We assemble small appliances at our own benches, and want to hand over adhesive dispensing and light handling to machines that work beside our people. We need a six-axis collaborative robot arm on a mounting plate, with a dispensing head. We will run the arms and pay for their repairs ourselves.

1. About 1,000 arms a year, as a middle-priced product.
2. Payload 7 kg, its centre up to 100 mm off the tool face. With the tool pointing down, it must be carried anywhere between 300 and 750 mm from the base's centre.
3. Every axis turns at 180°/s. The elbow swings 160° each way and every other axis a whole turn each way, also with the dispensing head and its air lines fitted.
4. It returns to a taught point within ±0.05 mm.
5. It works without a fence and stops when it touches someone. No axis may drop when power fails. A trapped person can be freed without drive power.
6. It is taught by leading it by hand, with buttons near the tool. A stop button stands on the bench.
7. Tool face to ISO 9409-1-50-4-M6, with an eight-pin M8 socket beside it: 24 V, at least 0.7 A, live through a stop so that a gripper keeps its hold.
8. The head takes our 10 ml luer-lock syringes (19 mm barrel), with adhesive at 3 bar. The needle needs a resting place on the plate.
9. The bench has four M8 threads, 190 by 170 mm apart. The plate may cover 350 by 250 mm. Two people must be able to lift everything: 33 kg at most.
10. Our control cabinet gives 48 V DC, fused at 12 A, and a CAN bus. It can be given further small 48 V outlets and safety contactors.
11. Protection to IP54.
12. Our fitters must be able to change any failed drive on site with hand tools, from a small stock of spares.

---

**What the load asks**

I start with the reach, since it sets the shoulder. Links of 405 and 335 mm, with 116 mm from the wrist-tilt axis to the last axis, put a downward tool 856 mm out from the shoulder's axis. Links that only just made 750 mm would work there with a straight elbow, where the arm can no longer move outward. With these the elbow is still bent by more than 60° at 750 mm, with the wrist level with the shoulder.

The payload at 750 mm asks 7 × 9.81 × 0.75 = 52 Nm of the shoulder. I estimate the level arm's own weight at 80 Nm, so the shoulder needs about 132 Nm. Fully stretched it needs 59 + 80 = 139 Nm.

At the wrist, a load centred 100 mm off the tool face lies up to √(116² + 205²) = 236 mm from the tilt axis. That is 16 Nm, or about 18 Nm with the wrist's own parts.

**Two joints, three times each**

Six different joints would fit their loads best, but would fill the repair store. One size for all six would be simplest to stock. A large joint is some 3 kg heavier than a wrist joint, though, and three of them out at the wrist would add about 3 × 3 × 9.81 × 0.78 = 69 Nm to the shoulder. I take two sizes, three joints of each: 125 mm across for base, shoulder and elbow, and 84 mm for the wrist.

Each housing is a tee: a barrel for the drive and a side branch that takes the neighbouring link. The same casting then serves three places. A wrist whose three axes meet in one point would need special housings, so I accept the offset wrist.

For the gear, a planetary reducer with 3 arcminutes of play would let the tool move 0.75 mm at 856 mm. Strain wave gears avoid that play and come with a crossed roller bearing that carries the link. The flexspline is held and the ring drives.

- Large joints: a frameless 1.6 Nm motor through 121:1 at 73% gives 1.6 × 121 × 0.73 = 141 Nm. The gear allows 140 Nm mean and 217 Nm peak.
- Wrist joints: 0.3 × 101 × 0.73 = 22 Nm, with 44 Nm at the peak.
- Speed: 180°/s is 30 rpm, so the large motor turns at 3,630 rpm and the small one at 3,030.
- Brakes: spring-applied, on the motor shaft. They hold 1.8 × 121 = 218 Nm and 0.32 × 101 = 32 Nm.

The elbow's payload asks at most 7 × 9.81 × 0.57 = 39 Nm, and its links some 30 Nm more, half of what it has. The base carries no weight about its upright axis. With about 11 kg·m² of arm and load at full stretch, and some 4 for its own rotor seen through the gear, 217 Nm brings it to full speed in roughly 0.2 s.

Each joint has two encoders, one on the motor and one on the output. One step of the 20-bit output ring is 0.005 mm at 856 mm. Comparing the two, and watching the motor current, also lets the controller feel a contact without a torque sensor.

The wave generator must run within 0.02 mm of the gear's centre. The housing's hub therefore reaches into the flexspline and carries the front bearing close behind the wave generator. Gear seat and bearing seat are turned in one chucking.

**Seams that stay within the skin**

A flange with axial screws outside would make every seam wider than the barrel, and screws inside could not be reached. I use a spigot in a bored socket, clamped by sixteen radial countersunk screws. A blue silicone ring covers their heads. A 3 mm pin only sets the angle.

In a large seam, 16 × 4,000 N × 0.2 × 0.055 m gives 704 Nm of grip. Closing the play takes part of the screws' force, and I estimate 410 Nm at the loosest fit, against a peak of 217. The weakest small seam keeps about 90 Nm against 44. Both are to be tested.

**Castings, turned parts and mouldings**

Milling one large housing would start from a block of about 7 kg. At 3,000 a year of each size I gravity die cast them in A356 round a sand core, because the room round the motor is wider than its openings. The threads need the T6 temper, so heat treatment comes before machining.

Foot, elbow and both arm tubes are made the same way. At its 72 mm waist with 4.5 mm of wall, the forearm sees 217,000 / 15,200 = 14 MPa.

Output flanges are turned from 7075. A seal runs on their land and would wear a groove into bare aluminium, so the land is hard anodised and polished, with all else masked to keep the fits. Caps are moulded in PC-ABS. Gears, motors, brakes, encoders, bearings and seals are bought.

**One bundle through the middle**

Driving all motors from the cabinet would bring eighteen phase wires through the base, besides brakes and encoders. A drive board in each joint reduces this to at most eight wires, which pass a 14 mm throat on the axis (at most six wires and 9 mm in the wrist). The bundle is tied on both sides of each joint, so that it twists and does not bend. A whole turn over 153 mm is about 2,360° a metre, and the fine-stranded wire bears 2,550.

Three 48 V rails run side by side. The main one feeds only the motor bridges. AUX stays on through a stop and feeds logic, encoders and the tool socket. RUN feeds the brakes and enables the gate drivers. On a stop the drives ramp down, and after 0.6 s at most the contactors cut main and RUN. A hold-to-run button beside the cabinet feeds RUN without the main rail, which frees one axis by hand.

The air hoses run outside, where they can be changed without opening the arm. In the wrist's 9 mm throats, two 4 mm hoses would leave the bundle almost no room. Outside, the hoses are tied to ten saddles, with a service loop of 370 to 645 mm at each joint.

**Head, plate and service**

A bent bracket behind an ISO adapter carries a bought needle valve, the syringe and an air block. A slit holder clamps the barrel, so that hose pull does not reach the luer lock. The foot has four M8 bolts on a 140 mm circle. At 217 Nm over the diagonal, one bolt takes 217 / 0.14 = 1.6 kN.

Each joint is built and run in by itself, and its zero is stored in its own board. The arm then goes together from the foot upward, seam by seam. Each section of the harness is threaded and plugged once the joints that it links are in place. To change a joint, the fitter takes off its cap, pulls the plugs, cuts the ties, strips the rings and undoes the seams. The plugs pass through the cable tubes.

**Check against the brief**

1. Volume: the processes suit 1,000 a year. Cost: not costed; the castings and bought parts have to be quoted and summed.
2. Payload: met at the wrist, with 18 of 22 Nm. Not shown at the shoulder: its 132 of 140 Nm at 750 mm rest on an estimated arm weight, which has to be summed from the parts. At 300 mm, with the wrist level with the shoulder, the wrist must be turned inward to clear the upper arm; the elbow then bends by 119 of its 160°. Beyond 750 mm the load chart closes. At 856 mm nothing is left, and with the wrist turned outward the full load goes over the limit. Near there it must move slowly. The large gear's life is rated at 87 Nm and 2,000 rpm, so long work above that shortens it; by how much must be worked out from the buyer's work cycle.
3. Speed: not shown for the drives, since the large motor's 600 W carry 1.6 Nm only to 3,580 rpm, where 3,630 are needed, and the small one's 95 W carry 0.3 Nm only to 3,020 of 3,030 rpm: the motors' speed curves at 48 V have to be checked. Missed beside people, where the cap under point 5 holds the base to 0.25 / 0.75 = 0.33 rad/s, or 19°/s, with the tool at 750 mm. The buyer has to say whether that will do, or whether a scanner is to lift the cap while nobody is near. One large motor at full torque and speed takes over 600 W, and the supply gives 576 W, so the cabinet must plan the moves. Range: met by the drives, but missed with the air lines fitted. The wires come within 8% of their twist limit, so their life is to be tested. The controller must keep links from meeting each other or the bench, since there are no hard stops. The hoses follow, but far out in a whole turn some bend to an estimated 7 to 10 mm radius, where 20 mm is usual. Hoses that work there daily are wearing parts. Their loops must grow until they keep 20 mm, by a length to be worked out, and then be tried over every axis's whole range, since a longer loop can catch between the links.
4. Repeatability: to be tested. Some joints may miss the gear's centring limit, and they must be found at running in. Their seats' 0.02 mm position tolerance must also be tightened until the limit holds.
5. Contact stop: to be tested. At full stretch and speed, 2.7 m/s, the tool runs on for at least 2.7 × 0.2 / 2 = 0.27 m after a touch, and for about 0.27 × 217 / (217 − 139) = 0.75 m when the arm swings down, since holding its weight and load uses up 139 Nm. Beside people the controller therefore caps the arm at 0.25 m/s, which costs cycle time. Both distances shrink by (0.25 / 2.7)², to 2 and 6 mm, besides what passes until the touch is felt. Force tests must confirm the cap. Work without a fence: missed, since the bare needle can pierce skin. It needs a guard that covers it between beads. How the guard draws back without touching the bead, and lets the needle into its cup, has to be worked out. Holding without power: met, with 218 against 139 Nm at the shoulder and 32 against 18 Nm at the wrist. Freeing by hand: the brakes can be opened without drive power, as long as the cabinet still feeds AUX and RUN, but the force it takes to push a joint is to be tested. A power cut takes both away, so a 48 V battery of 1 Ah stands in. At 0.7 A for AUX and 0.4 A for RUN it lasts 1 / 1.1 = 0.9 hours when new. It reaches RUN only through the hold-to-run button, or the brakes would stay open in a power cut. An opened shoulder or elbow would drop, so its board meanwhile shorts the motor's windings through the bridge's three lower switches, which need only AUX and RUN; how fast the arm then sinks is to be tested.
6. Buttons on the last cap and a stop box: met. Leading by hand: to be tested.
7. Tool face and socket: met, with four M6 on a 50 mm circle and 0.8 A at 24 V.
8. Syringe and pressure: met by valve, feed elbow and barrel, which are rated 6 and 7 bar; the air cap's rating is to be confirmed. Needle rest: met. The needle reaches its cup only when tilted, by an estimated 20°. In the 7 mm deep cup it then takes up 7 × tan 20° + 1.4 / cos 20° = 4 mm of the 12 mm width, and at twice that tilt 8 mm.
9. Plate 305 by 205 mm, with its holes for the bench's M8 threads 190 by 170 mm apart: met. Mass about 29 kg, and an estimated 2.5 kg for the box beside the cabinet: 31.5 of 33 kg, too close to call before both are weighed.
10. Cabinet: met, with two added outlets fused at 1 A and two contactors. The arm also needs a braking resistor, a delayed safety relay, the hold-to-run button and the battery, which the brief does not promise. They come with each arm in a closed box, which stands beside the cabinet and is wired between it and the arm.
11. IP54: every opening has a seal or an adhesive panel; to be tested.
12. Service: met, with two kinds of joint to stock. A changed joint also needs new cable ties, hose saddles and the adhesive panel on its cap. Taught points must then be checked: a seam pin's 0.02 mm of play, 55 mm off the axis, lets the tool shift by 0.3 mm at 856 mm.

**Open points**

The model that follows has neither the needle guard nor the longer hose loops, nor the box beside the cabinet, and its output flanges are still bare aluminium.

- Holding up release: cost, the shoulder's load from the summed arm weight, the motors' speed curves, weighing of arm and box, needle guard, longer hose loops, the buyer's answer on the capped speed, force tests at that speed, the test of how fast an opened shoulder or elbow sinks.

design.py (build123d, millimetres) builds the pieces and their assembly, and ends with product, the parts list, where each made piece names the folder of its shop programs. Its other words: bodies: what moves as one, the first standing still; joins: how the copies of a body hold; joints: a tree, each at 0 in the pose drawn; holds_by: the pair that keeps a setting, or hand, or load; stops: copies that meet at the end of a range; couples: gears, screws, belts and cables; order: each copy with the way it comes from, and how far; show: about six seconds of the product at work; stands: false if it is held, hung or bolted down; mounted: what a wall, door or bench holds; in_place: wound, tied or threaded where it sits; yearly: how many are made in a year; spec: the ratings, loads, sizes and flows of such a product; drives: what moves each axis; tools: tool points with their payload; unit: two parts of one bought reducer or screw; harnesses: wires and cables with their ends, holds and runs, cut to length; tolerances: datums, sizes and fits that matter, by piece. Part 1 of 4:

FILE: design.py
"""Six-axis collaborative arm, 7 kg, on its mounting plate, with a dispensing head and a stop box."""

import math
from dataclasses import dataclass
from functools import cache

from build123d import *


# ---------------------------------------------------------------- links and pose
SHOULDER_HEIGHT = 147
UPPER_ARM = 405
FOREARM = 335
FLANGE_REACH = 105
BASE_ANGLE = 53
SHOULDER_ANGLE = 7.5
ELBOW_ANGLE = 83.5
TOOL_LEAN = 2
TOOL_TURN = 4
TRAVEL = 360
ELBOW_TRAVEL = 160
SPEED = 180
PAYLOAD = 7

# ---------------------------------------------------------------- threads and fits
PITCH = {2: 0.4, 2.5: 0.45, 3: 0.5, 4: 0.7, 5: 0.8, 6: 1, 8: 1.25}
TAP_DRILL = {2: 1.6, 2.5: 2.05, 3: 2.5, 4: 3.3, 5: 4.2, 6: 5, 8: 6.8}
CLEAR = {2: 2.4, 2.5: 2.9, 3: 3.4, 4: 4.5, 5: 5.5, 6: 6.6, 8: 9}
CAP_HEAD = {2: (3.8, 1.5), 2.5: (4.5, 2), 3: (5.5, 2.5), 4: (7, 3), 5: (8.5, 4), 6: (10, 5), 8: (13, 6)}  # ISO 4762: head, key
SUNK_HEAD = {3: (6.72, 2), 4: (8.96, 2.5)}  # ISO 10642: head, key
RUN_OUT = 3  # pitches drilled past a blind thread
LEAD_IN = 0.5
EDGE = 0.3
PLAY = 0.04
PRESS = 0.04
BEARING_FIT = 0.01  # k5
SEAT_FIT = 0.024  # H7, for retaining compound
SLIDE_FIT = 0.015  # g6
CAM_FIT = 0.02  # n6
CENTRING_FIT = 0.01  # the gear in its K6 seat, and the brake plate's pilot in the H6 stator seat
TRACK_FIT = 0.1  # h11, so that a bearing passes clear over a seal's track
RUBBER_PRESS = 0.3
DOWEL_FIT = 0.02
GLUE_GAP = 0.06
SPIGOT_LIMITS = (-0.025, 0)  # under and over the nominal size of a seam's spigot and of the brake plate's pilot
BORE_LIMITS = {"H6": {52: (0, 0.019), 80: (0, 0.019)}, "H7": {32: (0, 0.025), 37: (0, 0.025)},
               "J6": {32: (-0.006, 0.01), 37: (-0.006, 0.01)}, "K6": {80: (-0.015, 0.004), 110: (-0.018, 0.004)}}  # ISO 286
COAXIAL = 0.02  # seats that are turned in one chucking
SNAP_PLACE = 0.07  # plus or minus, for the milled flank that the cable bush snaps behind


# ---------------------------------------------------------------- seams between the links
@dataclass(frozen=True)
class Seam:
    """A stepped, finely turned spigot in a bored H7 socket. A pin clocks it, and radial screws under a blue ring clamp it."""
    d: float
    spigot: float
    fit: float
    band: float
    screw: float
    screw_length: float
    screw_z: float
    rim: float

    @property
    def rebate_r(self): return self.d / 2 - REBATE
    @property
    def band_span(self): return -self.screw_z - self.band / 2, -self.screw_z + self.band / 2
    @property
    def wall(self): return self.rebate_r - self.spigot / 2
    @property
    def thread(self): return self.screw_length + SINK - self.wall + 1.6 * PITCH[self.screw]
    @property
    def nose_r(self): return self.spigot / 2 - NOSE_STEP
    @property
    def groove_z(self): return self.fit + NOSE_LAND + GROOVE_WIDTH / 2
    @property
    def depth(self): return self.groove_z + GROOVE_WIDTH / 2 + GROOVE_LAND
    @property
    def socket_depth(self): return self.depth + END_ROOM
    @property
    def inner_r(self): return self.spigot / 2 - self.rim


# Socket and spigot are closed rings, so a part of the screws' force (4 kN each, 2 kN in a small seam) goes into closing the play. At the loosest
# fit and a friction of 0.2, the weakest large seam holds 410 Nm against 217 at the peak, and the weakest small one 90 Nm against 44.
LARGE_SEAM = Seam(d=125, spigot=110, fit=10, band=10, screw=4, screw_length=12, screw_z=7, rim=10.5)
ELBOW_SEAM = Seam(d=92, spigot=80, fit=7.5, band=7.8, screw=3, screw_length=10, screw_z=5.4, rim=9)
SMALL_SEAM = Seam(d=84, spigot=72, fit=7.5, band=7.4, screw=3, screw_length=10, screw_z=5.2, rim=9)
SEAM_SCREWS, SINK = 16, 0.15
SEAM_PLAY, NOSE_PLAY, END_ROOM = 0.015, 0.1, 0.5
SEAM_PIN, SEAM_PIN_LENGTH, SEAM_PIN_OUT, SEAM_PIN_Z, PIN_SLOT_DEPTH = 3, 8, 2.5, 3, 5
# The O-ring sits on a thinner nose, so that it passes the screw holes untouched and is squeezed by a 20 degree cone.
NOSE_STEP, NOSE_ANGLE, NOSE_LAND = 0.6, 20, 2.5
NOSE_CONE = NOSE_STEP / math.tan(math.radians(NOSE_ANGLE))
REBATE = 0.5
RING_THICK, RING_GRIP = 1.1, 0.5
RUNNING_GAP = 0.5
CORD = 1.5
GROOVE_WIDTH, GROOVE_DEPTH, GROOVE_LAND = 2, 1.15, 1.5


# ---------------------------------------------------------------- the two sizes of joint
@dataclass(frozen=True)
class Size:
    """z runs along the axis from the output to the cap, x along the side branch; the origin is where they cross."""
    name: str
    seam: Seam
    mouth: float
    branch: float
    crotch: float
    slant_z: float
    slant: float
    cap_face: float
    cap_corner: float
    cap_edge: float
    cap_wall: float
    recess: float
    recess_corner: float
    recess_depth: float
    insert: float
    wall: float
    cap_lean: float  # how far the cap's lip stays inside the cap's rim, for the lean of its wall and for play
    land_d: float
    gear_d: float
    gear_z: float
    gear_length: float
    gear_rim: float
    gear_circle: float
    gear_screw: float
    gear_screw_length: float
    spline_d: float
    spline_width: float
    pitch_d: float
    output_circle: float
    output_screw_length: float
    web: float
    journal: float
    stator_d: float
    stator_z: float
    stack: float
    winding: float
    rotor_d: float
    lead_r: float
    lead_slot: float
    sleeve_d: float
    sleeve_top: float
    plate_screw: float
    pillar_r: float
    brake_d: float
    brake_height: float
    brake_circle: float
    disc_d: float
    motor_ring_d: float
    output_ring_d: float
    reader_d: float
    carrier_screw_length: float
    tube_d: float
    board_d: float
    sockets: tuple  # on the board, in the order of SOCKETS
    ratio: int  # one more than the gear's, since its flexspline is held and its ring driven
    rated: float  # what the motor gives without end through the gear, at 73%
    peak: float

    @property
    def r(self): return self.seam.d / 2
    @property
    def bead_r(self): return self.r - self.wall - BEAD
    @property
    def rim_z(self): return RUNNING_GAP - self.mouth
    @property
    def mouth_d(self): return self.land_d + OUTPUT_SEAL_RING
    @property
    def seal_z(self): return COLLAR + RUNNING_GAP - self.mouth
    @property
    def output_z(self): return self.gear_z - self.gear_length
    @property
    def gear_ring(self): return self.gear_circle - 10
    @property
    def spline_ring(self): return self.pitch_d + 2
    @property
    def gear_thread(self): return self.gear_screw_length - self.gear_rim + 1.5
    @property
    def floor_z(self): return self.gear_z + self.gear_thread + 4.5
    @property
    def bearing_d(self): return BEARINGS[self.journal][1]
    @property
    def hub_r(self): return self.bearing_d / 2 + HUB_WALL
    @property
    def hub_front(self): return self.cam_top + HUB_GAP
    @property
    def relief_r(self): return self.gear_ring / 2 - GROOVE_LAND
    @property
    def spring_z(self): return self.hub_front + SEAL_WIDTH + SPRING_SHELF
    @property
    def front_z(self): return self.spring_z + SPRING_ROOM
    @property
    def hub_z(self): return self.front_z + BEARINGS[self.journal][2]
    @property
    def well_z(self): return self.gear_z + BULKHEAD
    @property
    def rear_z(self): return self.sleeve_top - PILOT
    @property
    def brake_z(self): return self.rear_z + BEARINGS[self.journal][2] + LIP
    @property
    def carrier_z(self): return self.brake_z - PILOT
    @property
    def nose_z(self): return self.output_z - CLIP_LAND
    @property
    def shaft_front(self): return self.nose_z - SEAL_WIDTH + 1
    @property
    def seat_z(self): return self.cam_z - CLIP_GROOVE - CLIP_LAND
    @property
    def cam_z(self): return self.output_z + 2
    @property
    def cam_top(self): return self.cam_z + self.spline_width + 2
    @property
    def ring_z(self): return self.brake_z + self.brake_height + RUNNING_GAP
    @property
    def shaft_rear(self): return self.ring_z + RING_HUB
    @property
    def scale_z(self): return self.shaft_rear + RUNNING_GAP + SCALE_THICK
    @property
    def reader_z(self): return self.scale_z + READ_GAP
    @property
    def deck_z(self): return self.reader_z + BOARD_THICK + DECK
    @property
    def tube_bearing_z(self): return self.scale_z + RING_HUB + 0.7
    @property
    def board_z(self): return self.deck_z + BOARD_PILLAR
    @property
    def board_top(self): return self.board_z + BOARD_THICK
    @property
    def boss_z(self): return self.board_top + CAP_PILLAR
    @property
    def track_d(self): return self.journal - TRACK_FIT
    @property
    def drive_d(self): return self.journal - 2
    @property
    def flats(self): return self.journal - 3.5
    @property
    def nose_d(self): return self.journal - 4
    @property
    def rotor_seat(self): return self.journal + 3
    @property
    def tube_front(self): return self.nose_z - SEAL_WIDTH - TUBE_SEAT
    @property
    def tube_rear(self): return self.tube_bearing_z + BEARINGS[self.tube_d][2]
    @property
    def tube_bore(self): return self.tube_d - 2
    @property
    def flange_z(self): return self.tube_front - 1
    @property
    def flange_hub(self): return self.nose_d + SEAL_RING + 5
    @property
    def throat(self): return self.tube_bore - 1
    @property
    def carrier_hub(self): return BEARINGS[self.tube_d][1] + 4
    @property
    def spout_d(self): return self.throat + 4
    @property
    def spout_z(self): return self.tube_rear + TUBE_ROOM + SPOUT_FLANGE
    @property
    def carrier_top(self): return self.spout_z + SPOUT_FLANGE
    @property
    def board_hole(self): return self.spout_d + 2
    @property
    def reader_circle(self): return self.reader_d - 6
    @property
    def way_r(self): return (self.sleeve_d / 2 + self.bead_r) / 2


BEARINGS = {12: (6801, 21, 5), 17: (6803, 26, 5), 20: (6804, 32, 7), 25: (6805, 37, 7)}  # bore: number, outside, width
CIRCLIPS = {18: (17, 2.4, 3.9), 20: (19, 2.6, 4), 23: (22, 2.9, 4.3), 25: (23.9, 3, 4.4)}  # DIN 471, shaft: groove, back, lug
CLIP_THICK, CLIP_GROOVE, CLIP_LAND, CLIP_EYE, CLIP_GAP = 1.2, 1.3, 1.5, 2, 1.5
# J1 to J8 of a drive board; J6 is the wrist's fused outlet on a large board and the keypad's socket on a small one
SOCKETS = ("branch power", "tube power", "motor", "brake", "encoder", "extra", "branch signals", "tube signals")
LARGE = Size(
    "Large", LARGE_SEAM, mouth=72, branch=81, crotch=6, slant_z=43, slant=25,
    cap_face=112, cap_corner=39, cap_edge=6, cap_wall=2.5, recess=82, recess_corner=16, recess_depth=3, insert=1.5,
    wall=5, cap_lean=0.5, land_d=105, gear_d=110, gear_z=-39, gear_length=34, gear_rim=18, gear_circle=102, gear_screw=4, gear_screw_length=25,
    spline_d=85, spline_width=10, pitch_d=64, output_circle=77, output_screw_length=12, web=5.5,
    journal=25, stator_d=80, stator_z=-22, stack=25, winding=5, rotor_d=47, lead_r=35.5, lead_slot=11,
    sleeve_d=94, sleeve_top=11, plate_screw=3, pillar_r=43.5, brake_d=72, brake_height=19, brake_circle=64, disc_d=56,
    motor_ring_d=60, output_ring_d=44, reader_d=75, carrier_screw_length=40, tube_d=17, board_d=108,
    sockets=((-17, -15), (-47, -3), (0, 19), (5, -38), (18, -38), (-43, 12), (-6, -38), (17, -4)), ratio=121, rated=140, peak=217)
SMALL = Size(
    "Small", SMALL_SEAM, mouth=58, branch=58, crotch=7, slant_z=33, slant=28,
    cap_face=81, cap_corner=40.5, cap_edge=4, cap_wall=2, recess=68, recess_corner=34, recess_depth=0.6, insert=0.5,
    wall=3.5, cap_lean=0.3, land_d=70, gear_d=80, gear_z=-32, gear_length=26.5, gear_rim=14, gear_circle=74, gear_screw=3, gear_screw_length=20,
    spline_d=60, spline_width=7.5, pitch_d=44, output_circle=54, output_screw_length=10, web=5,
    journal=20, stator_d=52, stator_z=-13.5, stack=16, winding=3.5, rotor_d=32, lead_r=22.5, lead_slot=7,
    sleeve_d=64, sleeve_top=8.5, plate_screw=2.5, pillar_r=29, brake_d=48, brake_height=14, brake_circle=41, disc_d=34,
    motor_ring_d=39, output_ring_d=29, reader_d=51, carrier_screw_length=35, tube_d=12, board_d=72,
    sockets=((-11, -15), (-24, 3), (0, 17), (-1, -24), (10.5, -23), (4, -14), (-10, -26), (-14, 1)), ratio=101, rated=22, peak=44)

CAP_TOP = 85
CAP_BOSS_D, CAP_WELL_D, CAP_SEAT = 10, 6.4, 2
KEYPAD_HOLE, KEYPAD_AT = 12, (0, -12)
KEYPAD_DOME, KEYPAD_RISE = 40, 4
KEY_D, KEY_CIRCLE, KEY_RISE = 10, 53, 0.4
FILM, INSERT_GAP = 0.5, 0.5
TEE_FLAT, TEE_LAND = 0.4, 3  # the first is half the flat between the quarter rounds of a housing
GASKET_THICK, GASKET_GAP = 2, 1.3  # closed-cell foam
CAP_LIP, BEAD, BEAD_DEPTH = 3.5, 1.5, 3  # the lip that locates the cap, and the bead that it stands on
DRAFT = 1.5
BOW = 9  # half the angle that a bowed side spans
# sizes that both joints share
COLLAR = 1.5
PILOT = 2
LIP = 2
GEAR_SCREWS = 12
OUTPUT_SCREWS = SEAM_SCREWS  # they lie between the seam's screws
SEAL_WIDTH, SEAL_RING, OUTPUT_SEAL_RING = 4, 8, 10  # a ring is the seal's outside less its bore
SEAL_LEAD = (0.25, 1)  # across and along
FACE_CORD, FACE_GROOVE, FACE_GROOVE_DEPTH = 1, 1.6, 0.75
SPRING_SHELF, SPRING_ROOM, SPRING_FREE, SPRING_STRIP, SPRING_WAVES = 1.5, 1.5, 2.5, (3, 0.45), 3
HUB_WALL, HUB_GAP, BULKHEAD = 3, 3, 8  # the hub reaches into the flexspline, and carries the front bearing close behind the cam
DIAPHRAGM_ROOM = 1.5
STATOR_SLOTS, ROTOR_POLES = 18, 16
SLEEVE_LENGTH, SLEEVE_WALL = 3.5, 1.7
TUBE_SEAT, TUBE_ROOM = 6, 0.8
DISC_Z, DISC_THICK = 2.5, 3
BRAKE_SCREW_LENGTH, BRAKE_GRIP = 16, 11
PLATE_SCREW_LENGTH, PLATE_THREAD = 10, 6
RING_HUB, SCALE_THICK, READ_GAP = 5, 1.8, 0.6
SET_SCREW, SET_SCREW_LENGTH, SET_SCREW_Z = 3, 4, 2.3
DECK, LEG_R = 4.5, 3.5  # the carrier's top, and from a leg's screw to its flanks
TONGUE_WIDTH, TONGUE_HEIGHT, TIE_Z, TIE_GROOVE = 6, 7, 4, (3, 0.5)
SPOUT_FLANGE, SPOUT_RIM, SPOUT_PEG, SPOUT_ROUND, SPOUT_DRAFT = 1.1, 1, 2, 0.7, 0.6
BUSH_THICK, BUSH_WALL, BUSH_SKIRT, BUSH_BELL = 2, 1.4, 4.5, 1.5
BUSH_GROOVE, BUSH_BEAD = (2, 3.5, 0.5), 0.4  # from the hub's face: start, end, depth
BUSH_ROOM = 0.15  # from the groove's flank to the foot of the bead
MOULD_PLAY, GATE_FLAT = 0.2, 0.4
READER_SCREW, READER_SCREW_LENGTH = 2, 5
READER_SOCKET, READER_MOUTH = (11, 5, 5.4), (9, 3.1, 4.4)  # JST GH, 6 pins
KEYPAD_SOCKET, KEYPAD_MOUTH = (9.75, 5.6, 4), (7.75, 4.4, 3.1)  # JST GH, 5 pins, so that no bus plug fits
CAP_PILLAR, BOARD_PILLAR, PILLAR_FLATS, PILLAR_THREAD, PILLAR_STUD = 15, 8, 5.5, 3, 6
PILLAR_ANGLE, WINDOW_ANGLE, LEG_ANGLE, READER_ANGLE, BRAKE_SCREW_ANGLE, BRAKE_LEAD_ANGLE = 45, 22.5, 67.5, 292.5, 0, 272
BOARD_THICK, BOARD_SCREW_HOLE = 1.6, 3.2
SOCKET_PEG, SOCKET_PEG_X = 3, 4.32  # of a lying Micro-Fit header, from between its pins
BOARD_NOTCH = 4  # from the middle of a wire way to the board's edge

# ---------------------------------------------------------------- foot, arms, elbow, flange
FOOT_D, FOOT_RIM, FOOT_BELLY = 162, 8, (67.5, 33)
FOOT_HEIGHT = SHOULDER_HEIGHT - LARGE.mouth
FOOT_CIRCLE, FOOT_BOLT, FOOT_SEAT, FOOT_SPOT = 140, 8, 10.5, 13.5
SCOOP_WIDTH, SCOOP_R, SCOOP_Z = 34, 63.15, 11
FOOT_DOWEL, FOOT_DOWEL_DEPTH, FOOT_DOWEL_SLOT = 6, 6.5, 8  # one dowel stands in a hole and the other in a slot
FOOT_ROOM = (104, 108)
FOOT_LUG, FOOT_LUG_Y, FOOT_LUG_HOLE = (14, 18, 6), 40, 5  # the bus is tied to it
LID_D, LID_THICK, LID_RECESS, LID_CIRCLE, LID_SCREWS, LID_RING = 127, 1.52, 3.5, 119.5, 8, 110
PORT_X, PORT_Z, PORT_WIDTH, PORT_HEIGHT, PORT_HOLE, PORT_SCREWS = 84, 22, 56, 42, 22, 44
UPPER_WAIST, UPPER_WALL = 102, 5.5
FORE_WAIST, FORE_WALL = 72, 4.5
ELBOW_MOUTH, ELBOW_TOP, ELBOW_BRANCH = 56, 52, 89
ELBOW_FACE, ELBOW_CORNER, ELBOW_EDGE, ELBOW_BLEND, ELBOW_WALL = 118, 41, 9, 11, 5
ELBOW_NECK = [(8, 114, 76), (45, 103, 78), (80, 92, 91.4)]  # along the branch: width, height
ELBOW_HATCH = 66
ELBOW_RELIEF = (9.5, 13)  # across and along: the neck's blend is cut back from the blue ring and its screws
UPPER_TUBE = UPPER_ARM - 2 * LARGE.branch
FORE_TUBE = FOREARM - ELBOW_BRANCH - SMALL.branch
FLANGE_LENGTH = FLANGE_REACH - SMALL.mouth
# ISO 9409-1-50-4-M6
ISO_REGISTER, ISO_HEIGHT, ISO_RECESS, ISO_DEPTH, ISO_CIRCLE, ISO_SCREW, ISO_THREAD, ISO_PIN = 63, 7, 31.5, 6, 50, 6, 10.5, 6
ISO_PIN_DEPTH, ISO_POSITION = 6.5, 0.025
LID_THREAD, PORT_THREAD, BLOCK_THREAD, TOOL_BOARD_THREAD = 7.5, 8, 9.5, 6.5
TOOL_ROOM, TOOL_FLOOR, TOOL_SPACER = 68, 31, 3
TOOL_BOARD_D, TOOL_BOARD_CIRCLE = 66, 57
TOOL_SOCKETS = ((-22, 15), (-5, -17), (-11, 6))  # power, tool port, signals
TOOL_TIE, TOOL_TIE_PITCH, TOOL_TIE_HOLE = (10, 15), 7, 3.2
TOOL_LANE = [(22, 8, 4), (20, -5, 4), (7, -4, 7)]  # the bus's way over the tool board
TOOL_PORT_Z, TOOL_PORT_ANGLE, TOOL_PORT_THREAD, TOOL_PORT_PITCH = 21, 190, 8, 1
TOOL_SPOT, TOOL_SPOT_DEPTH = 14, 0.7  # a flat seat for the socket's O-ring

# ---------------------------------------------------------------- plate, dispenser, stop box
PLATE = (305, 205, 19)
PLATE_Y, PLATE_CORNER = -16, 4
PLATE_HOLES, PLATE_COUNTERBORE = (190, 170), (15, 9)
BLOCK, BLOCK_AT, BLOCK_SCREWS, BLOCK_CUP = (22, 92, 14), (123, -14), 64, 12
BLOCK_CORNER, BLOCK_COUNTERBORE = 2, (10, 6)
ADAPTER_THICK, ADAPTER_SPIGOT, ADAPTER_BORE = 4, 4, 20
BRACKET_PILOT, TOOL_DOWEL_LENGTH = 25, 14
BRACKET_THICK, BRACKET_BEND, BRACKET_FRONT, BRACKET_BACK, BRACKET_DROP = 4.76, 7.2, 38, 25, 110
BRACKET_WIDTH, BRACKET_HEAD = 44, 63
VALVE_STAND = 14
VALVE_X, VALVE_Y = 0, -BRACKET_FRONT - VALVE_STAND
BRACKET_SLOT, BRACKET_SLOT_X, BRACKET_SLOT_Z = (11, 6), 12, (-62, -80, -92)
BRACKET_SLOTS = [(BRACKET_SLOT_X, BRACKET_SLOT_Z[0]), *((-BRACKET_SLOT_X, z) for z in BRACKET_SLOT_Z)]
AIR_BLOCK_Z, VALVE_Z, HEAD_SCREWS = -42.5, -103, 26
AIR_BLOCK, AIR_FOOT, AIR_TOP, AIR_CORNER = (42, 19, 27), (34, 16, 9.5), -11, 3  # the block's body, and the foot under it that is screwed on
AIR_SLOPE, AIR_SLOPE_X, AIR_COVER_Z, COVER_SCREW_RISE = 30, 4, -24.5, 1.2
AIR_Y = -BRACKET_FRONT - AIR_BLOCK[1] / 2
PORT_STUD, INLET_X, INLET_RISE, INLET_SWING, INLET_D, INLET_MOUTH, INLET_TAIL = 4, 16, 11, 30, 13, 9, 11
THROTTLE_Z, THROTTLE_X, THROTTLE_BODY, THROTTLE_DROP, THROTTLE_LEAN, THROTTLE_STEM, THROTTLE_KNOB = -31, 6, 8, 14, 145, 16, (11, 14)
HOLDER_TOP, HOLDER_HEIGHT, HOLDER_BAR, HOLDER_BORE, HOLDER_EYE, HOLDER_THREAD = -48, 9.525, 16, 19.05, 25, 11
HOLDER_Z = HOLDER_TOP - HOLDER_HEIGHT / 2
VALVE_D, VALVE_HEAD, VALVE_EAR, KNOB_Z = 18, (28, 20, 30), 6, -76
LUER, LUER_WEDGE, LUER_LENGTH, LUER_ENTRY = 4, 0.02, 7.5, 6
LOCK_CREST, LOCK_ROOT, LOCK_COLLAR, LOCK_DEPTH = 7, 8, 10, 5.4
LOCK_HUB, LUG_D, LUG_WIDTH, LUG_THICK = 6.7, 7.8, 3.5, 1
LOCK_GRIP = LUER_ENTRY + LOCK_DEPTH - LUER_LENGTH
FEED_THREAD, FEED_STUD = 5, 6
CLAMP_EARS, CLAMP_SLIT, CLAMP_JAW, CLAMP_SCREW, CLAMP_SCREW_Y = (12, 22), 1.6, 4, 3, 18  # behind the holder's eye
EARS, EAR_THICK, CLAW_WIDTH, CLAW_THICK = (24, 14), 2, 10, 2
SYRINGE_X, SYRINGE_D, SYRINGE_TOP, SYRINGE_TIP = -32, 19, -42, -133
AIR_CAP_LID, AIR_CAP_HEIGHT, AIR_CAP_PORT = 3, 39, (12, 34)  # the port's reach and height
CLAMP_SLIT_X = SYRINGE_X - CLAMP_EARS[0] / 2 + CLAMP_JAW
FEED_Z, NOZZLE_Z, NEEDLE_TIP = -137, -155, -177
STRAP_WIDTH, STRAP_THICK, STRAP_HUMP = 26, 2, 8
STRAP_LAP, UPPER_LAP_ANGLE, FORE_LAP_ANGLE, STRAP_DROP = 40, 120, 80, 9
HOSE_D, HOSE_BORE = 4, 2.5
WRAP_AT, WRAP_WAY, WRAP_LENGTH = (354, -230, 503), (0.92, -0.25, -0.35), 18
FOOT_SADDLE_R, FOOT_SADDLE_SLOPE = 63.7, 6  # on the foot's flare
SADDLE_PAD, SADDLE_CORNER, SADDLE_HEIGHT, SADDLE_BRIDGE, SADDLE_EYE = (12.7, 1.2), 2, 4, 7, (3.8, 1.5)
EXHAUST_D, EXHAUST_RISE, EXHAUST_X = 10, 1.5, -3
RIVET_D, RIVET_RISE, RIVET_Z = 7, 1.2, 12
BAIL_BRIDGE, BAIL_GRIP = (9, 7, 19), (6, 30)  # over the socket, from and to; across and long
SOCKET_FLANGE, SOCKET_BODY, SOCKET_TAIL, HOOD_END, GLAND_LENGTH, TOOL_SOCKET_TAIL = (32, 52, 3), (30, 34, 21), 10, 70, 22, 7
STOP_STEM = 22
BENCH_OPENING = (-74, -258)
VALVE_PORT_Z = -98
PASSAGE = 2
STOP_BOX, STOP_SPLIT, STOP_AT, STOP_BUTTON_D, STOP_STROKE = (68, 68, 56), 31, (72, -240), 40, 4
STOP_FACET, STOP_ARCH, STOP_ARCH_RISE, STOP_DISC, STOP_DISC_RISE = (3, 12), 38, 1, 58, 0.6
STOP_SCREW_CIRCLE, STOP_SCREW_HEAD, STOP_SCREW_SINK = 72, (6.5, 2.5), 3.5

UP = (Align.CENTER, Align.CENTER, Align.MIN)
DOWN = (Align.CENTER, Align.CENTER, Align.MAX)


# ================================================================ sketches and features
def chamfered(corners):
    """The points of an outline whose corners are (r, z), or (r, z, chamfer)."""
    points = []
    for before, here, after in zip(corners[-1:] + corners, corners, corners[1:] + corners[:1]):
        if len(here) == 2:
            points.append(here)
            continue
        for other in (before, after):
            share = here[2] / math.dist(here[:2], other[:2])
            points.append((here[0] + (other[0] - here[0]) * share, here[1] + (other[1] - here[1]) * share))
    return points


def half_section(corners):
    with BuildSketch(Plane.XZ) as sketch:
        with BuildLine():
            Polyline(*chamfered(corners), close=True)
        make_face()
    return sketch.sketch


def ring_section(bore, outside, z0, z1, edge=0):
    corners = [(bore / 2, z0), (outside / 2, z0), (outside / 2, z1), (bore / 2, z1)]
    return half_section([(*c, edge) if edge else c for c in corners])


def turned(corners):
    with BuildPart() as part:
        revolve(half_section(corners), Axis.Z)
    return part.part


def slanted_round(d, z, slant=0):
    """Where a plane that rises toward +x cuts a barrel of diameter d, in eight arcs."""
    plane, long = Plane(Pos(0, 0, z) * Rot(0, -slant, 0)), d / 2 / math.cos(math.radians(slant))
    spans = [dict(start_angle=45 * k - 22.5, end_angle=45 * k + 22.5) for k in range(8)]
    return Face(Wire([Edge.make_ellipse(long, d / 2, plane, **span) if slant else Edge.make_circle(d / 2, plane, **span) for span in spans]))


def squircle(width, corner, z):
    """A square with bowed sides and round corners, in eight arcs; a circle if the corners take all of it."""
    r, cos, sin = width / 2, *polar(1, BOW)
    if corner > r - 0.01:
        return slanted_round(width, z)
    side = (r - corner * (cos - sin)) / (1 - cos + sin)
    x, y, tip = r - side * (1 - cos), side * sin, (side - corner) * sin + corner / math.sqrt(2)
    quarter = [Edge.make_three_point_arc((x, -y), (r, 0), (x, y)), Edge.make_three_point_arc((x, y), (tip, tip), (y, x))]
    return Face(Wire([Pos(0, 0, z) * Rot(0, 0, 90 * k) * arc for k in range(4) for arc in quarter]))


def two_flats(d, across, z):
    with BuildSketch(Plane.XY.offset(z)) as sketch:
        Circle(d / 2)
        Rectangle(across, 2 * d, mode=Mode.INTERSECT)
    return sketch.sketch


def polar(r, angle):
    return r * math.cos(math.radians(angle)), r * math.sin(math.radians(angle))


def on_circle(d, count, start=0):
    return [polar(d / 2, start + 360 * k / count) for k in range(count)]


def at_height(points, z):
    return [Pos(x, y, z) for x, y in points]


def from_below(points, z):
    return [Pos(x, y, z) * Rot(180, 0, 0) for x, y in points]


def drill(places, d, depth):
    with Locations(*places):
        Cylinder(d / 2, depth, align=DOWN, mode=Mode.SUBTRACT)


def tap(places, d, depth):
    drill(places, d, depth)
    drill(places, TAP_DRILL[d], depth + RUN_OUT * PITCH[d])


def face_groove(place, bore):
    """For an O-ring of this bore."""
    middle = bore + FACE_CORD
    revolve(place * ring_section(middle - FACE_GROOVE, middle + FACE_GROOVE, -FACE_GROOVE_DEPTH, 0), Axis(place), mode=Mode.SUBTRACT)


def gear_holes(s): return on_circle(s.gear_circle, GEAR_SCREWS, 180 / GEAR_SCREWS)
def output_holes(s): return on_circle(s.output_circle, OUTPUT_SCREWS)
def plate_holes(s): return on_circle(2 * s.pillar_r, 4, WINDOW_ANGLE)
def leg_holes(s): return on_circle(2 * s.pillar_r, 4, LEG_ANGLE)
def pillar_holes(s): return on_circle(2 * s.pillar_r, 4, PILLAR_ANGLE)
def brake_holes(s): return on_circle(s.brake_circle, 3, BRAKE_SCREW_ANGLE)
def reader_holes(s): return on_circle(s.reader_circle, 3, READER_ANGLE + 60)
def spout_peg(s): return [(-s.spout_d / 2 - SPOUT_PEG, 0)]


FOOT_SOCKET = Pos(0, 0, FOOT_HEIGHT)
FOOT_BOLTS = on_circle(FOOT_CIRCLE, 4, 45)
FOOT_DOWELS = on_circle(FOOT_CIRCLE, 2, 90)
FOOT_LUG_EYE = [(0, FOOT_LUG_Y + FOOT_LUG[2])]
LID_HOLES = on_circle(LID_CIRCLE, LID_SCREWS, 180 / LID_SCREWS)
ISO_HOLES = on_circle(ISO_CIRCLE, 4, 45)
ISO_PIN_AT = [polar(ISO_CIRCLE / 2, 0)]
TOOL_BOARD_HOLES = on_circle(TOOL_BOARD_CIRCLE, 2, 90)
TOOL_TIE_HOLES = [(TOOL_TIE[0] + x, TOOL_TIE[1] + y) for x, y in on_circle(TOOL_TIE_PITCH, 2, 90)]
BENCH_HOLES = [(x * PLATE_HOLES[0] / 2, PLATE_Y + y * PLATE_HOLES[1] / 2) for x, y in ((-1, -1), (1, -1), (1, 1), (-1, 1))]
BLOCK_HOLES = on_circle(BLOCK_SCREWS, 2, 90)
PORT_FACE = Pos(-PORT_X, 0, PORT_Z) * Rot(0, -90, 0)
PORT_HOLES = on_circle(PORT_SCREWS, 2, 90)
AIR_PORTS = [Pos(VALVE_X + INLET_X, AIR_Y, AIR_TOP - (INLET_X - AIR_SLOPE_X) * math.tan(math.radians(AIR_SLOPE))) * Rot(0, AIR_SLOPE, 0),
             Pos(VALVE_X + AIR_BLOCK[0] / 2, AIR_Y, THROTTLE_Z) * Rot(0, 90, 0)]
THROTTLE_NEEDLE = Pos(THROTTLE_X, 0, 0) * Rot(0, THROTTLE_LEAN, 0)
CLAMP_FACE = Pos(SYRINGE_X - CLAMP_EARS[0] / 2, VALVE_Y + CLAMP_SCREW_Y, HOLDER_Z) * Rot(0, -90, 0)
FEED_PORT = Pos(VALVE_X - VALVE_HEAD[0] / 2, VALVE_Y, FEED_Z) * Rot(0, -90, 0)
FEED_REACH, FEED_MOUTH = VALVE_X - VALVE_HEAD[0] / 2 - SYRINGE_X, SYRINGE_TIP + LUER_ENTRY - FEED_Z
SYRINGE_NECK = SYRINGE_TIP + LUER_LENGTH
TOOL_PORT = Rot(0, 0, TOOL_PORT_ANGLE) * Pos(SMALL.r - TOOL_SPOT_DEPTH, 0, -TOOL_PORT_Z) * Rot(0, 90, 0)


def branch_face(x):
    """A socket's frame: its origin in the end face, z pointing out."""
    return Pos(x, 0, 0) * Rot(0, 90, 0)


def radial(r, angle, z):
    """A frame on a round face, z pointing out."""
    return Rot(0, 0, angle) * Pos(r, 0, z) * Rot(0, 90, 0)


def radial_places(seam, socket, sunk=0):
    return [socket * radial(seam.rebate_r - sunk, 360 * (k + 0.5) / SEAM_SCREWS, -seam.screw_z) for k in range(SEAM_SCREWS)]


def pin_place(seam, socket, sunk=0):
    return socket * radial(seam.spigot / 2 - sunk, 0, -SEAM_PIN_Z)


def socket_outline(seam):
    """From the mouth, over the cone, to the floor."""
    r, cone_z = seam.spigot / 2, -seam.fit - END_ROOM
    return [(r + EDGE, 0), (r, -EDGE), (r, cone_z), (seam.nose_r, cone_z - NOSE_CONE), (seam.nose_r, -seam.socket_depth)]


def cut_socket(seam, socket):
    """The stepped bore, the groove for the blue ring, the pin's slot and the countersunk holes."""
    r, axis = seam.spigot / 2, Axis(socket)
    revolve(socket * half_section([(0, 0), *socket_outline(seam), (0, -seam.socket_depth)]), axis, mode=Mode.SUBTRACT)
    revolve(socket * ring_section(2 * seam.rebate_r, seam.d + 8, *seam.band_span), axis, mode=Mode.SUBTRACT)
    with BuildSketch() as slot:
        with Locations((r, 0)):
            SlotCenterToCenter(2 * SEAM_PIN_OUT, SEAM_PIN + DOWEL_FIT)
    extrude(socket * slot.sketch, -PIN_SLOT_DEPTH, mode=Mode.SUBTRACT)
    head, hole = SUNK_HEAD[seam.screw][0] / 2 + SINK, CLEAR[seam.screw] / 2
    deep = r - seam.rebate_r - 1
    countersunk = turned([(0, deep), (hole, deep), (hole, hole - head), (head + 0.05, 0.05), (0, 0.05)])
    add([place * countersunk for place in radial_places(seam, socket)], mode=Mode.SUBTRACT)


def spigot_outline(seam, z, way):
    """From the spigot's end, past its O-ring groove and its cone, to its shoulder at z. It points along way."""
    r, nose, root = (seam.spigot - SEAM_PLAY) / 2, seam.nose_r - NOSE_PLAY / 2, seam.nose_r - GROOVE_DEPTH
    far, near = (z + way * (seam.groove_z + side * GROOVE_WIDTH / 2) for side in (1, -1))
    return [(nose, z + way * seam.depth, LEAD_IN), (nose, far), (root, far), (root, near), (nose, near),
            (nose, z + way * (seam.fit + NOSE_CONE)), (r, z + way * seam.fit), (r, z)]


def drill_spigot(seam, socket):
    """The holes are blind, since they lie outside the O-ring."""
    tap(radial_places(seam, socket, seam.wall), seam.screw, seam.thread)
    drill([pin_place(seam, socket)], SEAM_PIN - DOWEL_FIT, SEAM_PIN_LENGTH - SEAM_PIN_OUT)


def slant_plane(s, lift=0):
    return Plane(Pos(0, 0, s.slant_z) * Rot(0, -s.slant, 0)).offset(lift)


def cap_lip(s, grow=0):
    """The lip's outline in the slanted face. It stands square to that face, and so lies off centre to fit the upright cap."""
    slant, top, across = math.radians(s.slant), CAP_LIP - LEAD_IN, s.r - s.cap_wall - s.cap_lean + grow
    with BuildSketch() as lip:
        with Locations(((top + GASKET_GAP) / 2 * math.tan(slant), 0)):
            Ellipse((across - (top - GASKET_GAP) / 2 * math.sin(slant)) / math.cos(slant), across)
    return lip.sketch


# ================================================================ castings
@cache
def tee(s, inset=0):
    """The housing's skin before its ends are cut: a barrel that sweeps into a branch of the same size."""
    r, long = s.r - inset, CAP_TOP + 15
    with BuildPart() as body:
        with BuildSketch(Plane.XZ) as outline:
            Rectangle(2 * r, 2 * long)
            Rectangle(long, 2 * r, align=(Align.MIN, Align.CENTER))
            fillet([v for v in outline.vertices() if max(abs(v.X), abs(v.Y)) < long - 1], s.crotch + inset)
        extrude(amount=r, both=True)
        flanks = body.faces().filter_by(Plane.XZ).edges()
        fillet([e for e in flanks if max(abs(e.center().X), abs(e.center().Z)) < long - 1], r - TEE_FLAT)
    return body.part


@cache
def housing_room(s, stock=0):
    """The cored room round the motor sleeve, which leads the wires from the branch to the board"""
    with BuildPart() as room:
        add(tee(s, s.wall))
        split(bisect_by=Plane.YZ.offset(s.branch - s.seam.socket_depth + LEAD_IN), keep=Keep.BOTTOM)
        split(bisect_by=slant_plane(s, -BEAD_DEPTH), keep=Keep.BOTTOM)
        Cylinder(s.bead_r, CAP_TOP + 15, align=UP)
        case_r, well_r = s.mouth_d / 2 + 2.5, s.stator_d / 2 - 1.2
        revolve(half_section([
            (0, -2 * s.mouth), (case_r, -2 * s.mouth), (case_r, s.floor_z), (s.sleeve_d / 2, s.floor_z, 2), (s.sleeve_d / 2, s.sleeve_top + stock),
            (well_r, s.sleeve_top + stock), (well_r, s.well_z), (0, s.well_z)]), Axis.Z, mode=Mode.SUBTRACT)
    return room.part


def gear_side_bores(s):
    """From the rim, over the output seal's seat, to the floor of the gear's. In a wrist the two share one bore"""
    z, corners = s.rim_z, []
    for d, floor in {s.mouth_d: s.seal_z + SEAL_WIDTH, max(s.mouth_d - 2, s.gear_d): s.gear_z - s.gear_rim / 2, s.gear_d: s.gear_z}.items():
        corners += [(d / 2 + EDGE, z), (d / 2, z + EDGE), (d / 2, floor)]
        z = floor
    return corners


def shaft_seal_seat(s):
    r, z = (s.journal + SEAL_RING) / 2, s.hub_front
    return [(r + EDGE, z), (r, z + EDGE), (r, z + SEAL_WIDTH), (s.journal / 2 + 2, z + SEAL_WIDTH)]


def hub_pocket(s, stock=0):
    """The cored pocket behind the flexspline's diaphragm, from the gear's land to the hub's face."""
    floor = s.gear_z + DIAPHRAGM_ROOM
    return [(s.relief_r, s.gear_z - stock), (s.relief_r, floor, 1), (s.hub_r, floor, 1.5), (s.hub_r, s.hub_front - stock)]


def housing_bores(s):
    """From the output end: the seals' and the gear's seats, the front bearing's (J6) and the stator's. The cam overhangs by 0.36 of the bearings' span
    (0.45 in a wrist); with all play to one side it stands 0.011 mm (0.013) off the gear's centre"""
    seal = shaft_seal_seat(s)
    gear_side = [(0, s.rim_z), *gear_side_bores(s), *hub_pocket(s), *seal, (seal[-1][0], s.spring_z), (s.bearing_d / 2, s.spring_z),
                 (s.bearing_d / 2, s.well_z - EDGE), (s.bearing_d / 2 + 1, s.well_z + 1 - EDGE), (0, s.well_z + 1 - EDGE)]
    motor_side = [(0, s.stator_z), (s.stator_d / 2, s.stator_z), (s.stator_d / 2, s.sleeve_top - EDGE),
                  (s.stator_d / 2 + 1, s.sleeve_top + 1 - EDGE), (0, s.sleeve_top + 1 - EDGE)]
    return gear_side, motor_side


def housing(s):
    with BuildPart() as part:
        add(tee(s))
        split(bisect_by=Plane.XY.offset(s.rim_z), keep=Keep.TOP)
        split(bisect_by=Plane.YZ.offset(s.branch), keep=Keep.BOTTOM)
        split(bisect_by=slant_plane(s), keep=Keep.BOTTOM)
        extrude(slant_plane(s) * cap_lip(s), CAP_LIP)
        chamfer(part.faces().sort_by(Axis(slant_plane(s).location))[-1].edges(), LEAD_IN)
        add(housing_room(s), mode=Mode.SUBTRACT)
        for bore in housing_bores(s):
            revolve(half_section(bore), Axis.Z, mode=Mode.SUBTRACT)
        face_groove(*from_below([(0, 0)], s.gear_z), s.gear_ring)
        cut_socket(s.seam, branch_face(s.branch))
        tap(from_below(gear_holes(s), s.gear_z), s.gear_screw, s.gear_thread)
        tap(at_height(plate_holes(s), s.sleeve_top), s.plate_screw, PLATE_THREAD)
    return part.part


def make_large_housing(): return housing(LARGE)
def make_small_housing(): return housing(SMALL)


@cache
def foot_skin(stock=0):
    with BuildPart() as skin:
        with BuildSketch(Plane.XZ):
            with BuildLine():
                neck, rim = (LARGE.r + 0.4, FOOT_HEIGHT + LARGE_SEAM.band_span[0] - 1), (FOOT_D / 2 - 0.4, FOOT_RIM)
                Polyline(neck, (LARGE.r, FOOT_HEIGHT + stock), (0, FOOT_HEIGHT + stock), (0, -stock), (FOOT_D / 2, -stock), rim)
                ThreePointArc(rim, FOOT_BELLY, neck)
            make_face()
        revolve(axis=Axis.Z)
        with BuildSketch(Plane.XY.offset(-stock)):
            with Locations((-PORT_X + 18, 0)):
                RectangleRounded(42, PORT_WIDTH + 3, 4)
        extrude(amount=PORT_HEIGHT + stock, taper=2)
        with BuildSketch(Plane.XY.offset(SCOOP_Z)):
            with PolarLocations(SCOOP_R + SCOOP_WIDTH / 2, 4, 45):
                Circle(SCOOP_WIDTH / 2)
        extrude(amount=FOOT_HEIGHT, taper=-1, mode=Mode.SUBTRACT)
    return skin.part


def foot_room():
    with BuildPart() as room:
        Cone(FOOT_ROOM[1] / 2, FOOT_ROOM[0] / 2, FOOT_HEIGHT, align=UP)
        with BuildSketch(Plane.XY.offset(PORT_Z)):
            with Locations((0, FOOT_LUG_Y)):
                RectangleRounded(*FOOT_LUG[:2], 4, align=(Align.CENTER, Align.MIN))
        extrude(amount=FOOT_LUG[2] / 2, both=True, mode=Mode.SUBTRACT)
    return room.part


def make_foot():
    with BuildPart() as part:
        add(foot_skin())
        split(bisect_by=Plane(PORT_FACE), keep=Keep.BOTTOM)
        add(foot_room(), mode=Mode.SUBTRACT)
        drill(at_height(FOOT_LUG_EYE, PORT_Z + FOOT_LUG[2] / 2), FOOT_LUG_HOLE, FOOT_LUG[2])
        cut_socket(LARGE_SEAM, FOOT_SOCKET)
        drill(from_below([(0, 0)], 0), LID_D + 2 * EDGE, LID_RECESS)
        drill(from_below([(0, 0)], LID_RECESS), LID_RING + 2 * CORD, GROOVE_DEPTH)
        tap(from_below(LID_HOLES, LID_RECESS), 3, LID_THREAD)
        drill(from_below(FOOT_DOWELS[:1], 0), FOOT_DOWEL, FOOT_DOWEL_DEPTH)
        with BuildSketch():
            with Locations(FOOT_DOWELS[1]):
                SlotOverall(FOOT_DOWEL_SLOT + DOWEL_FIT, FOOT_DOWEL + DOWEL_FIT, rotation=90)
        extrude(amount=FOOT_DOWEL_DEPTH, mode=Mode.SUBTRACT)
        drill(at_height(FOOT_BOLTS, SCOOP_Z), FOOT_SPOT, SCOOP_Z - FOOT_SEAT)
        drill(at_height(FOOT_BOLTS, SCOOP_Z), CLEAR[FOOT_BOLT], SCOOP_Z)
        drill([PORT_FACE], PORT_HOLE, PORT_X / 2)
        tap([PORT_FACE * p for p in at_height(PORT_HOLES, 0)], 3, PORT_THREAD)
    return part.part


def waist_body(length, root, waist, tip):
    with BuildPart() as body:
        with BuildSketch(Plane.XZ):
            with BuildLine():
                flank = ThreePointArc((root.d / 2, 0), (waist / 2, length / 2), (tip.d / 2, length))
                Polyline(flank @ 1, (0, length), (0, 0), flank @ 0)
            make_face()
        revolve(axis=Axis.Z)
    return body.part


def waist_room(length, root, waist, tip, wall, past=1):
    """The cored inside, which leaves a thick rim at each spigot"""
    low, high = -root.depth - past, length + tip.depth + past
    with BuildPart() as room:
        with BuildSketch(Plane.XZ):
            with BuildLine():
                flank = ThreePointArc((root.d / 2 - 2 * wall, 2 * root.rim), (waist / 2 - wall, length / 2), (tip.d / 2 - 2 * wall, length - 2 * tip.rim))
                Polyline(flank @ 1, (tip.inner_r, length), (tip.inner_r, high), (0, high), (0, low), (root.inner_r, low), (root.inner_r, 0), flank @ 0)
            make_face()
        revolve(axis=Axis.Z)
    return room.part


def waisted(length, root, waist, tip, wall):
    """A hollow link that narrows in the middle, with a spigot at each end."""
    with BuildPart() as part:
        add(waist_body(length, root, waist, tip))
        for seam, z, way in ((root, 0, -1), (tip, length, 1)):
            revolve(half_section([(0, z + way * seam.depth), *spigot_outline(seam, z, way), (0, z)]), Axis.Z)
        add(waist_room(length, root, waist, tip, wall), mode=Mode.SUBTRACT)
        drill_spigot(root, Pos())
        drill_spigot(tip, Pos(0, 0, length) * Rot(180, 0, 0))
    return part.part


def make_upper_arm(): return waisted(UPPER_TUBE, LARGE_SEAM, UPPER_WAIST, LARGE_SEAM, UPPER_WALL)
def make_forearm(): return waisted(FORE_TUBE, ELBOW_SEAM, FORE_WAIST, SMALL_SEAM, FORE_WALL)


@cache
def elbow_body(inset=0):
    """A barrel that turns square toward its face, and a neck that narrows to the forearm."""
    with BuildPart() as body:
        loft([slanted_round(LARGE_SEAM.d - 2 * inset, -ELBOW_MOUTH), squircle(ELBOW_FACE - 2 * inset, ELBOW_CORNER - inset, ELBOW_TOP - 1.4 * inset)], ruled=True)
        fillet(body.edges().sort_by(Axis.Z)[-1], ELBOW_EDGE - inset)
        for x, width, height in ELBOW_NECK + [(ELBOW_BRANCH + 4, ELBOW_SEAM.d, ELBOW_SEAM.d + 1.5)]:
            with BuildSketch(Plane.YZ.offset(x)):
                Ellipse(width / 2 - inset, height / 2 - inset)
        loft()
        fillet(body.edges(Select.NEW), ELBOW_BLEND)
    return body.part


@cache
def elbow_room():
    with BuildPart() as room:
        add(elbow_body(ELBOW_WALL))
        split(bisect_by=Plane.XY.offset(LARGE_SEAM.socket_depth - ELBOW_MOUTH - LEAD_IN), keep=Keep.TOP)
        split(bisect_by=Plane.YZ.offset(ELBOW_BRANCH - ELBOW_SEAM.socket_depth + LEAD_IN), keep=Keep.BOTTOM)
    return room.part


def recess_body(s, top, grow=0):
    """The sunk panel in a cap's face, with sloping sides."""
    floor, brim = grow / 2, s.recess_depth + 1 + 1.5 * grow
    with BuildPart() as recess:
        loft([squircle(s.recess + 2 * floor, s.recess_corner + floor, top - s.recess_depth - grow),
              squircle(s.recess + 2 * brim, s.recess_corner + brim, top + 1)], ruled=True)
    return recess.part


def make_elbow():
    with BuildPart() as part:
        add(elbow_body())
        split(bisect_by=Plane.YZ.offset(ELBOW_BRANCH), keep=Keep.BOTTOM)
        add(elbow_room(), mode=Mode.SUBTRACT)
        add(recess_body(LARGE, ELBOW_TOP), mode=Mode.SUBTRACT)
        drill([Pos(0, 0, ELBOW_TOP)], ELBOW_HATCH, 2 * ELBOW_WALL)
        cut_socket(LARGE_SEAM, ELBOW_SOCKET)
        revolve(ring_section(LARGE_SEAM.d, LARGE_SEAM.d + 2 * ELBOW_RELIEF[0], -ELBOW_MOUTH, ELBOW_RELIEF[1] - ELBOW_MOUTH), Axis.Z, mode=Mode.SUBTRACT)
        cut_socket(ELBOW_SEAM, branch_face(ELBOW_BRANCH))
    return part.part


ELBOW_SOCKET = Pos(0, 0, -ELBOW_MOUTH) * Rot(180, 0, 0)


# ================================================================ caps, gaskets and rings
def cap_rim_z(s):
    return s.slant_z + GASKET_GAP / math.cos(math.radians(s.slant))


@cache
def cap_body(s, inset=0):
    with BuildPart() as body:
        loft([slanted_round(s.seam.d - 2 * inset, cap_rim_z(s) - inset / 10, s.slant),
              squircle(s.cap_face - 2 * inset, s.cap_corner - inset, CAP_TOP - inset)], ruled=True)
        fillet(body.faces().sort_by(Axis.Z)[-1].edges(), s.cap_edge - inset)
        add(recess_body(s, CAP_TOP, inset), mode=Mode.SUBTRACT)
        if s is LARGE:
            brim, floor = body.faces().filter_by(Plane.XY).sort_by(Axis.Z, reverse=True)[:2]
            fillet(brim.inner_wires()[0].edges() + floor.edges(), s.cap_wall / 2)
    return body.part


@cache
def cap_room(s):
    with BuildPart() as room:
        add(cap_body(s, s.cap_wall))
        with BuildSketch(Plane.XY.offset(s.boss_z)):
            with Locations(*pillar_holes(s)):
                Circle(CAP_BOSS_D / 2)
        extrude(amount=CAP_TOP - s.boss_z, taper=-DRAFT, mode=Mode.SUBTRACT)
    return room.part

def cap_wells(s):
    """The screw wells under the insert, and the keypad's hole in a wrist cap"""
    with BuildPart() as wells:
        with BuildSketch(Plane.XY.offset(s.boss_z + CAP_SEAT)):
            with Locations(*pillar_holes(s)):
                Circle(CAP_WELL_D / 2)
        extrude(amount=CAP_TOP - s.boss_z, taper=-DRAFT)
        with Locations(*at_height(pillar_holes(s), s.boss_z)):
            Cylinder(CLEAR[PILLAR_THREAD] / 2, CAP_SEAT, align=UP)
        if s is SMALL:
            with Locations((*KEYPAD_AT, CAP_TOP - s.recess_depth - s.cap_wall)):
                Cylinder(KEYPAD_HOLE / 2, 2 * s.cap_wall, align=UP)
    return wells.part


def cap(s):
    with BuildPart() as part:
        add(cap_body(s))
        add(cap_room(s), mode=Mode.SUBTRACT)
        add(cap_wells(s), mode=Mode.SUBTRACT)
    return part.part


def cap_insert(s):
    with BuildPart() as part:
        extrude(squircle(s.recess - 2 * INSERT_GAP, s.recess_corner - INSERT_GAP, 0), s.insert, dir=(0, 0, 1))
    return part.part


def cap_gasket(s):
    stretch = 1 / math.cos(math.radians(s.slant))
    with BuildPart() as part:
        with BuildSketch():
            with Locations((GASKET_GAP * math.tan(math.radians(s.slant)), 0)):
                Ellipse(s.r * stretch, s.r)
            add(cap_lip(s, 0.05), mode=Mode.SUBTRACT)
        extrude(amount=GASKET_THICK)
    return part.part


def blue_ring(seam, turning=False):
    """It is stretched into its groove. At a turning seam it reaches on to the gap."""
    seat, (low, high) = 2 * seam.rebate_r, seam.band_span
    with BuildPart() as part:
        revolve(ring_section(seat - RING_GRIP, seat + 2 * RING_THICK, low, high), Axis.Z)
        if turning:
            revolve(ring_section(seam.d - RING_GRIP, seat + 2 * RING_THICK, high, 0), Axis.Z)
        fillet(part.edges().filter_by(GeomType.CIRCLE).group_by(SortBy.RADIUS)[-1], RING_THICK - REBATE)
    return part.part


def make_large_cap(): return cap(LARGE)
def make_small_cap(): return cap(SMALL)
def make_large_cap_insert(): return cap_insert(LARGE)
def make_small_cap_insert(): return cap_insert(SMALL)
def make_large_cap_gasket(): return cap_gasket(LARGE)
def make_small_cap_gasket(): return cap_gasket(SMALL)
def make_large_joint_band(): return blue_ring(LARGE_SEAM, turning=True)
def make_small_joint_band(): return blue_ring(SMALL_SEAM, turning=True)
def make_upper_arm_band(): return blue_ring(LARGE_SEAM)
def make_elbow_band(): return blue_ring(ELBOW_SEAM)
def make_forearm_band(): return blue_ring(SMALL_SEAM)


# ================================================================ turned and cut pieces of a joint
def output_flange_outline(s):
    """As turned: the spigot, the land for the output seal, the recess that centres the gear, and the seats of the nose seal and the tube."""
    z, seam, top, (lead, long) = s.output_z, s.seam, s.seal_z + SEAL_WIDTH, SEAL_LEAD
    collar, land, pilot = s.mouth_d / 2 - RUNNING_GAP, s.land_d / 2, (s.spline_d + SEAT_FIT) / 2
    seal, seat = (s.nose_d + SEAL_RING) / 2, (s.tube_d + SEAT_FIT) / 2
    return [(s.tube_bore / 2, s.flange_z, EDGE), (seam.inner_r, s.flange_z), (seam.inner_r, -s.mouth - seam.depth, EDGE), *spigot_outline(seam, -s.mouth, -1),
            (collar, -s.mouth), (collar, COLLAR - s.mouth, EDGE), (land, COLLAR - s.mouth), (land, top - long), (land - lead, top),
            (land - 2.5, top), (land - 2.5, z + 2.5), (pilot, z + 2.5, LEAD_IN), (pilot, z), (seal, z, EDGE), (seal, s.nose_z - SEAL_WIDTH),
            (seat, s.nose_z - SEAL_WIDTH, EDGE), (seat, s.tube_front), (s.tube_bore / 2, s.tube_front)]


def cable_tube_outline(s):
    bore, r = s.tube_bore / 2, (s.tube_d - SLIDE_FIT) / 2
    return [(bore, s.tube_front, EDGE), (r, s.tube_front, EDGE), (r, s.tube_rear, EDGE), (bore, s.tube_rear, EDGE)]


def shaft_rounds(s):
    """Diameter, start and end of the nose seal's track, the cam's seat, the shaft seal's track, the front journal, the rotor's seat and the rear journal.
    They rise toward the rotor, so that nothing is pressed over a seal's track."""
    journal = s.journal + BEARING_FIT
    return [(s.nose_d, s.shaft_front, s.seat_z), (s.drive_d + CAM_FIT, s.seat_z, s.cam_top), (s.track_d, s.cam_top, s.spring_z),
            (journal, s.spring_z, s.hub_z), (s.rotor_seat + PRESS, s.stator_z, s.rear_z), (journal, s.rear_z, s.brake_z + 1)]


def clip_grooves(s):
    """Shaft and start of each circlip's groove. The gear thrusts its cam both ways, with up to 174 N: one clip keeps the cam against its shoulder,
    and the other keeps the shaft in the rear bearing, which is bonded in the brake plate."""
    return [(s.drive_d, s.cam_z - CLIP_GROOVE), (s.journal, s.brake_z - LIP)]


def motor_shaft_outline(s, stock=0):
    nose, cam, track, journal, seat, _ = (d / 2 + stock for d, _, _ in shaft_rounds(s))
    bore, neck, drive = (s.tube_d + 1) / 2, s.rotor_seat / 2, (s.drive_d - SLIDE_FIT) / 2
    collar, (lead, long) = neck + SLEEVE_WALL, SEAL_LEAD
    return [(bore, s.shaft_front), (nose - lead, s.shaft_front), (nose, s.shaft_front + long), (nose, s.seat_z), (cam, s.seat_z, EDGE), (cam, s.cam_top),
            (track - lead, s.cam_top), (track, s.cam_top + long), (track, s.spring_z), (journal - lead, s.spring_z), (journal, s.spring_z + long), (journal, s.hub_z),
            (neck, s.hub_z), (neck, s.stator_z - 2), (collar, s.stator_z - 2), (collar, s.stator_z), (seat, s.stator_z), (seat, s.rear_z, EDGE),
            (journal, s.rear_z), (journal, s.brake_z + 1, EDGE), (drive, s.brake_z + 1), (drive, s.shaft_rear, EDGE), (bore, s.shaft_rear)]


def rotor_sleeve_outline(s):
    bore, z = (s.rotor_seat + PRESS + GLUE_GAP) / 2, s.stator_z + s.stack
    return [(bore, z), (bore + SLEEVE_WALL, z), (bore + SLEEVE_WALL, z + SLEEVE_LENGTH, EDGE), (bore, z + SLEEVE_LENGTH, EDGE)]


def brake_plate_outline(s):
    seat, pilot, boss, lip_z = (s.bearing_d + SEAT_FIT) / 2, (s.stator_d - CENTRING_FIT) / 2, (s.reader_d - SEAT_FIT) / 2, s.brake_z - LIP
    return [(seat - 1.5, lip_z), (seat, lip_z), (seat, s.rear_z, LEAD_IN), (pilot, s.rear_z, LEAD_IN), (pilot, s.sleeve_top),
            (s.sleeve_d / 2, s.sleeve_top, EDGE), (s.sleeve_d / 2, s.carrier_z, EDGE), (boss, s.carrier_z), (boss, s.brake_z, EDGE), (seat - 1.5, s.brake_z)]


def carrier_outline(s):
    """One bore sits on the brake plate's boss and centres the reader. The one above it takes the tube's bearing and the cable spout's flange."""
    r, bore, seat, eye = s.sleeve_d / 2, s.reader_d / 2, (BEARINGS[s.tube_d][1] + SEAT_FIT) / 2, (s.spout_d + MOULD_PLAY) / 2
    hub, ceiling = s.carrier_hub / 2, s.reader_z + BOARD_THICK
    return [(bore, s.carrier_z, EDGE), (r, s.carrier_z, EDGE), (r, s.deck_z, LEAD_IN), (hub, s.deck_z), (hub, s.carrier_top, LEAD_IN), (eye, s.carrier_top),
            (eye, s.spout_z), (seat, s.spout_z), (seat, ceiling, LEAD_IN), (bore, ceiling)]


def head_room(s):
    """The counterbore for an output screw's head."""
    return CAP_HEAD[s.gear_screw][0] + 1
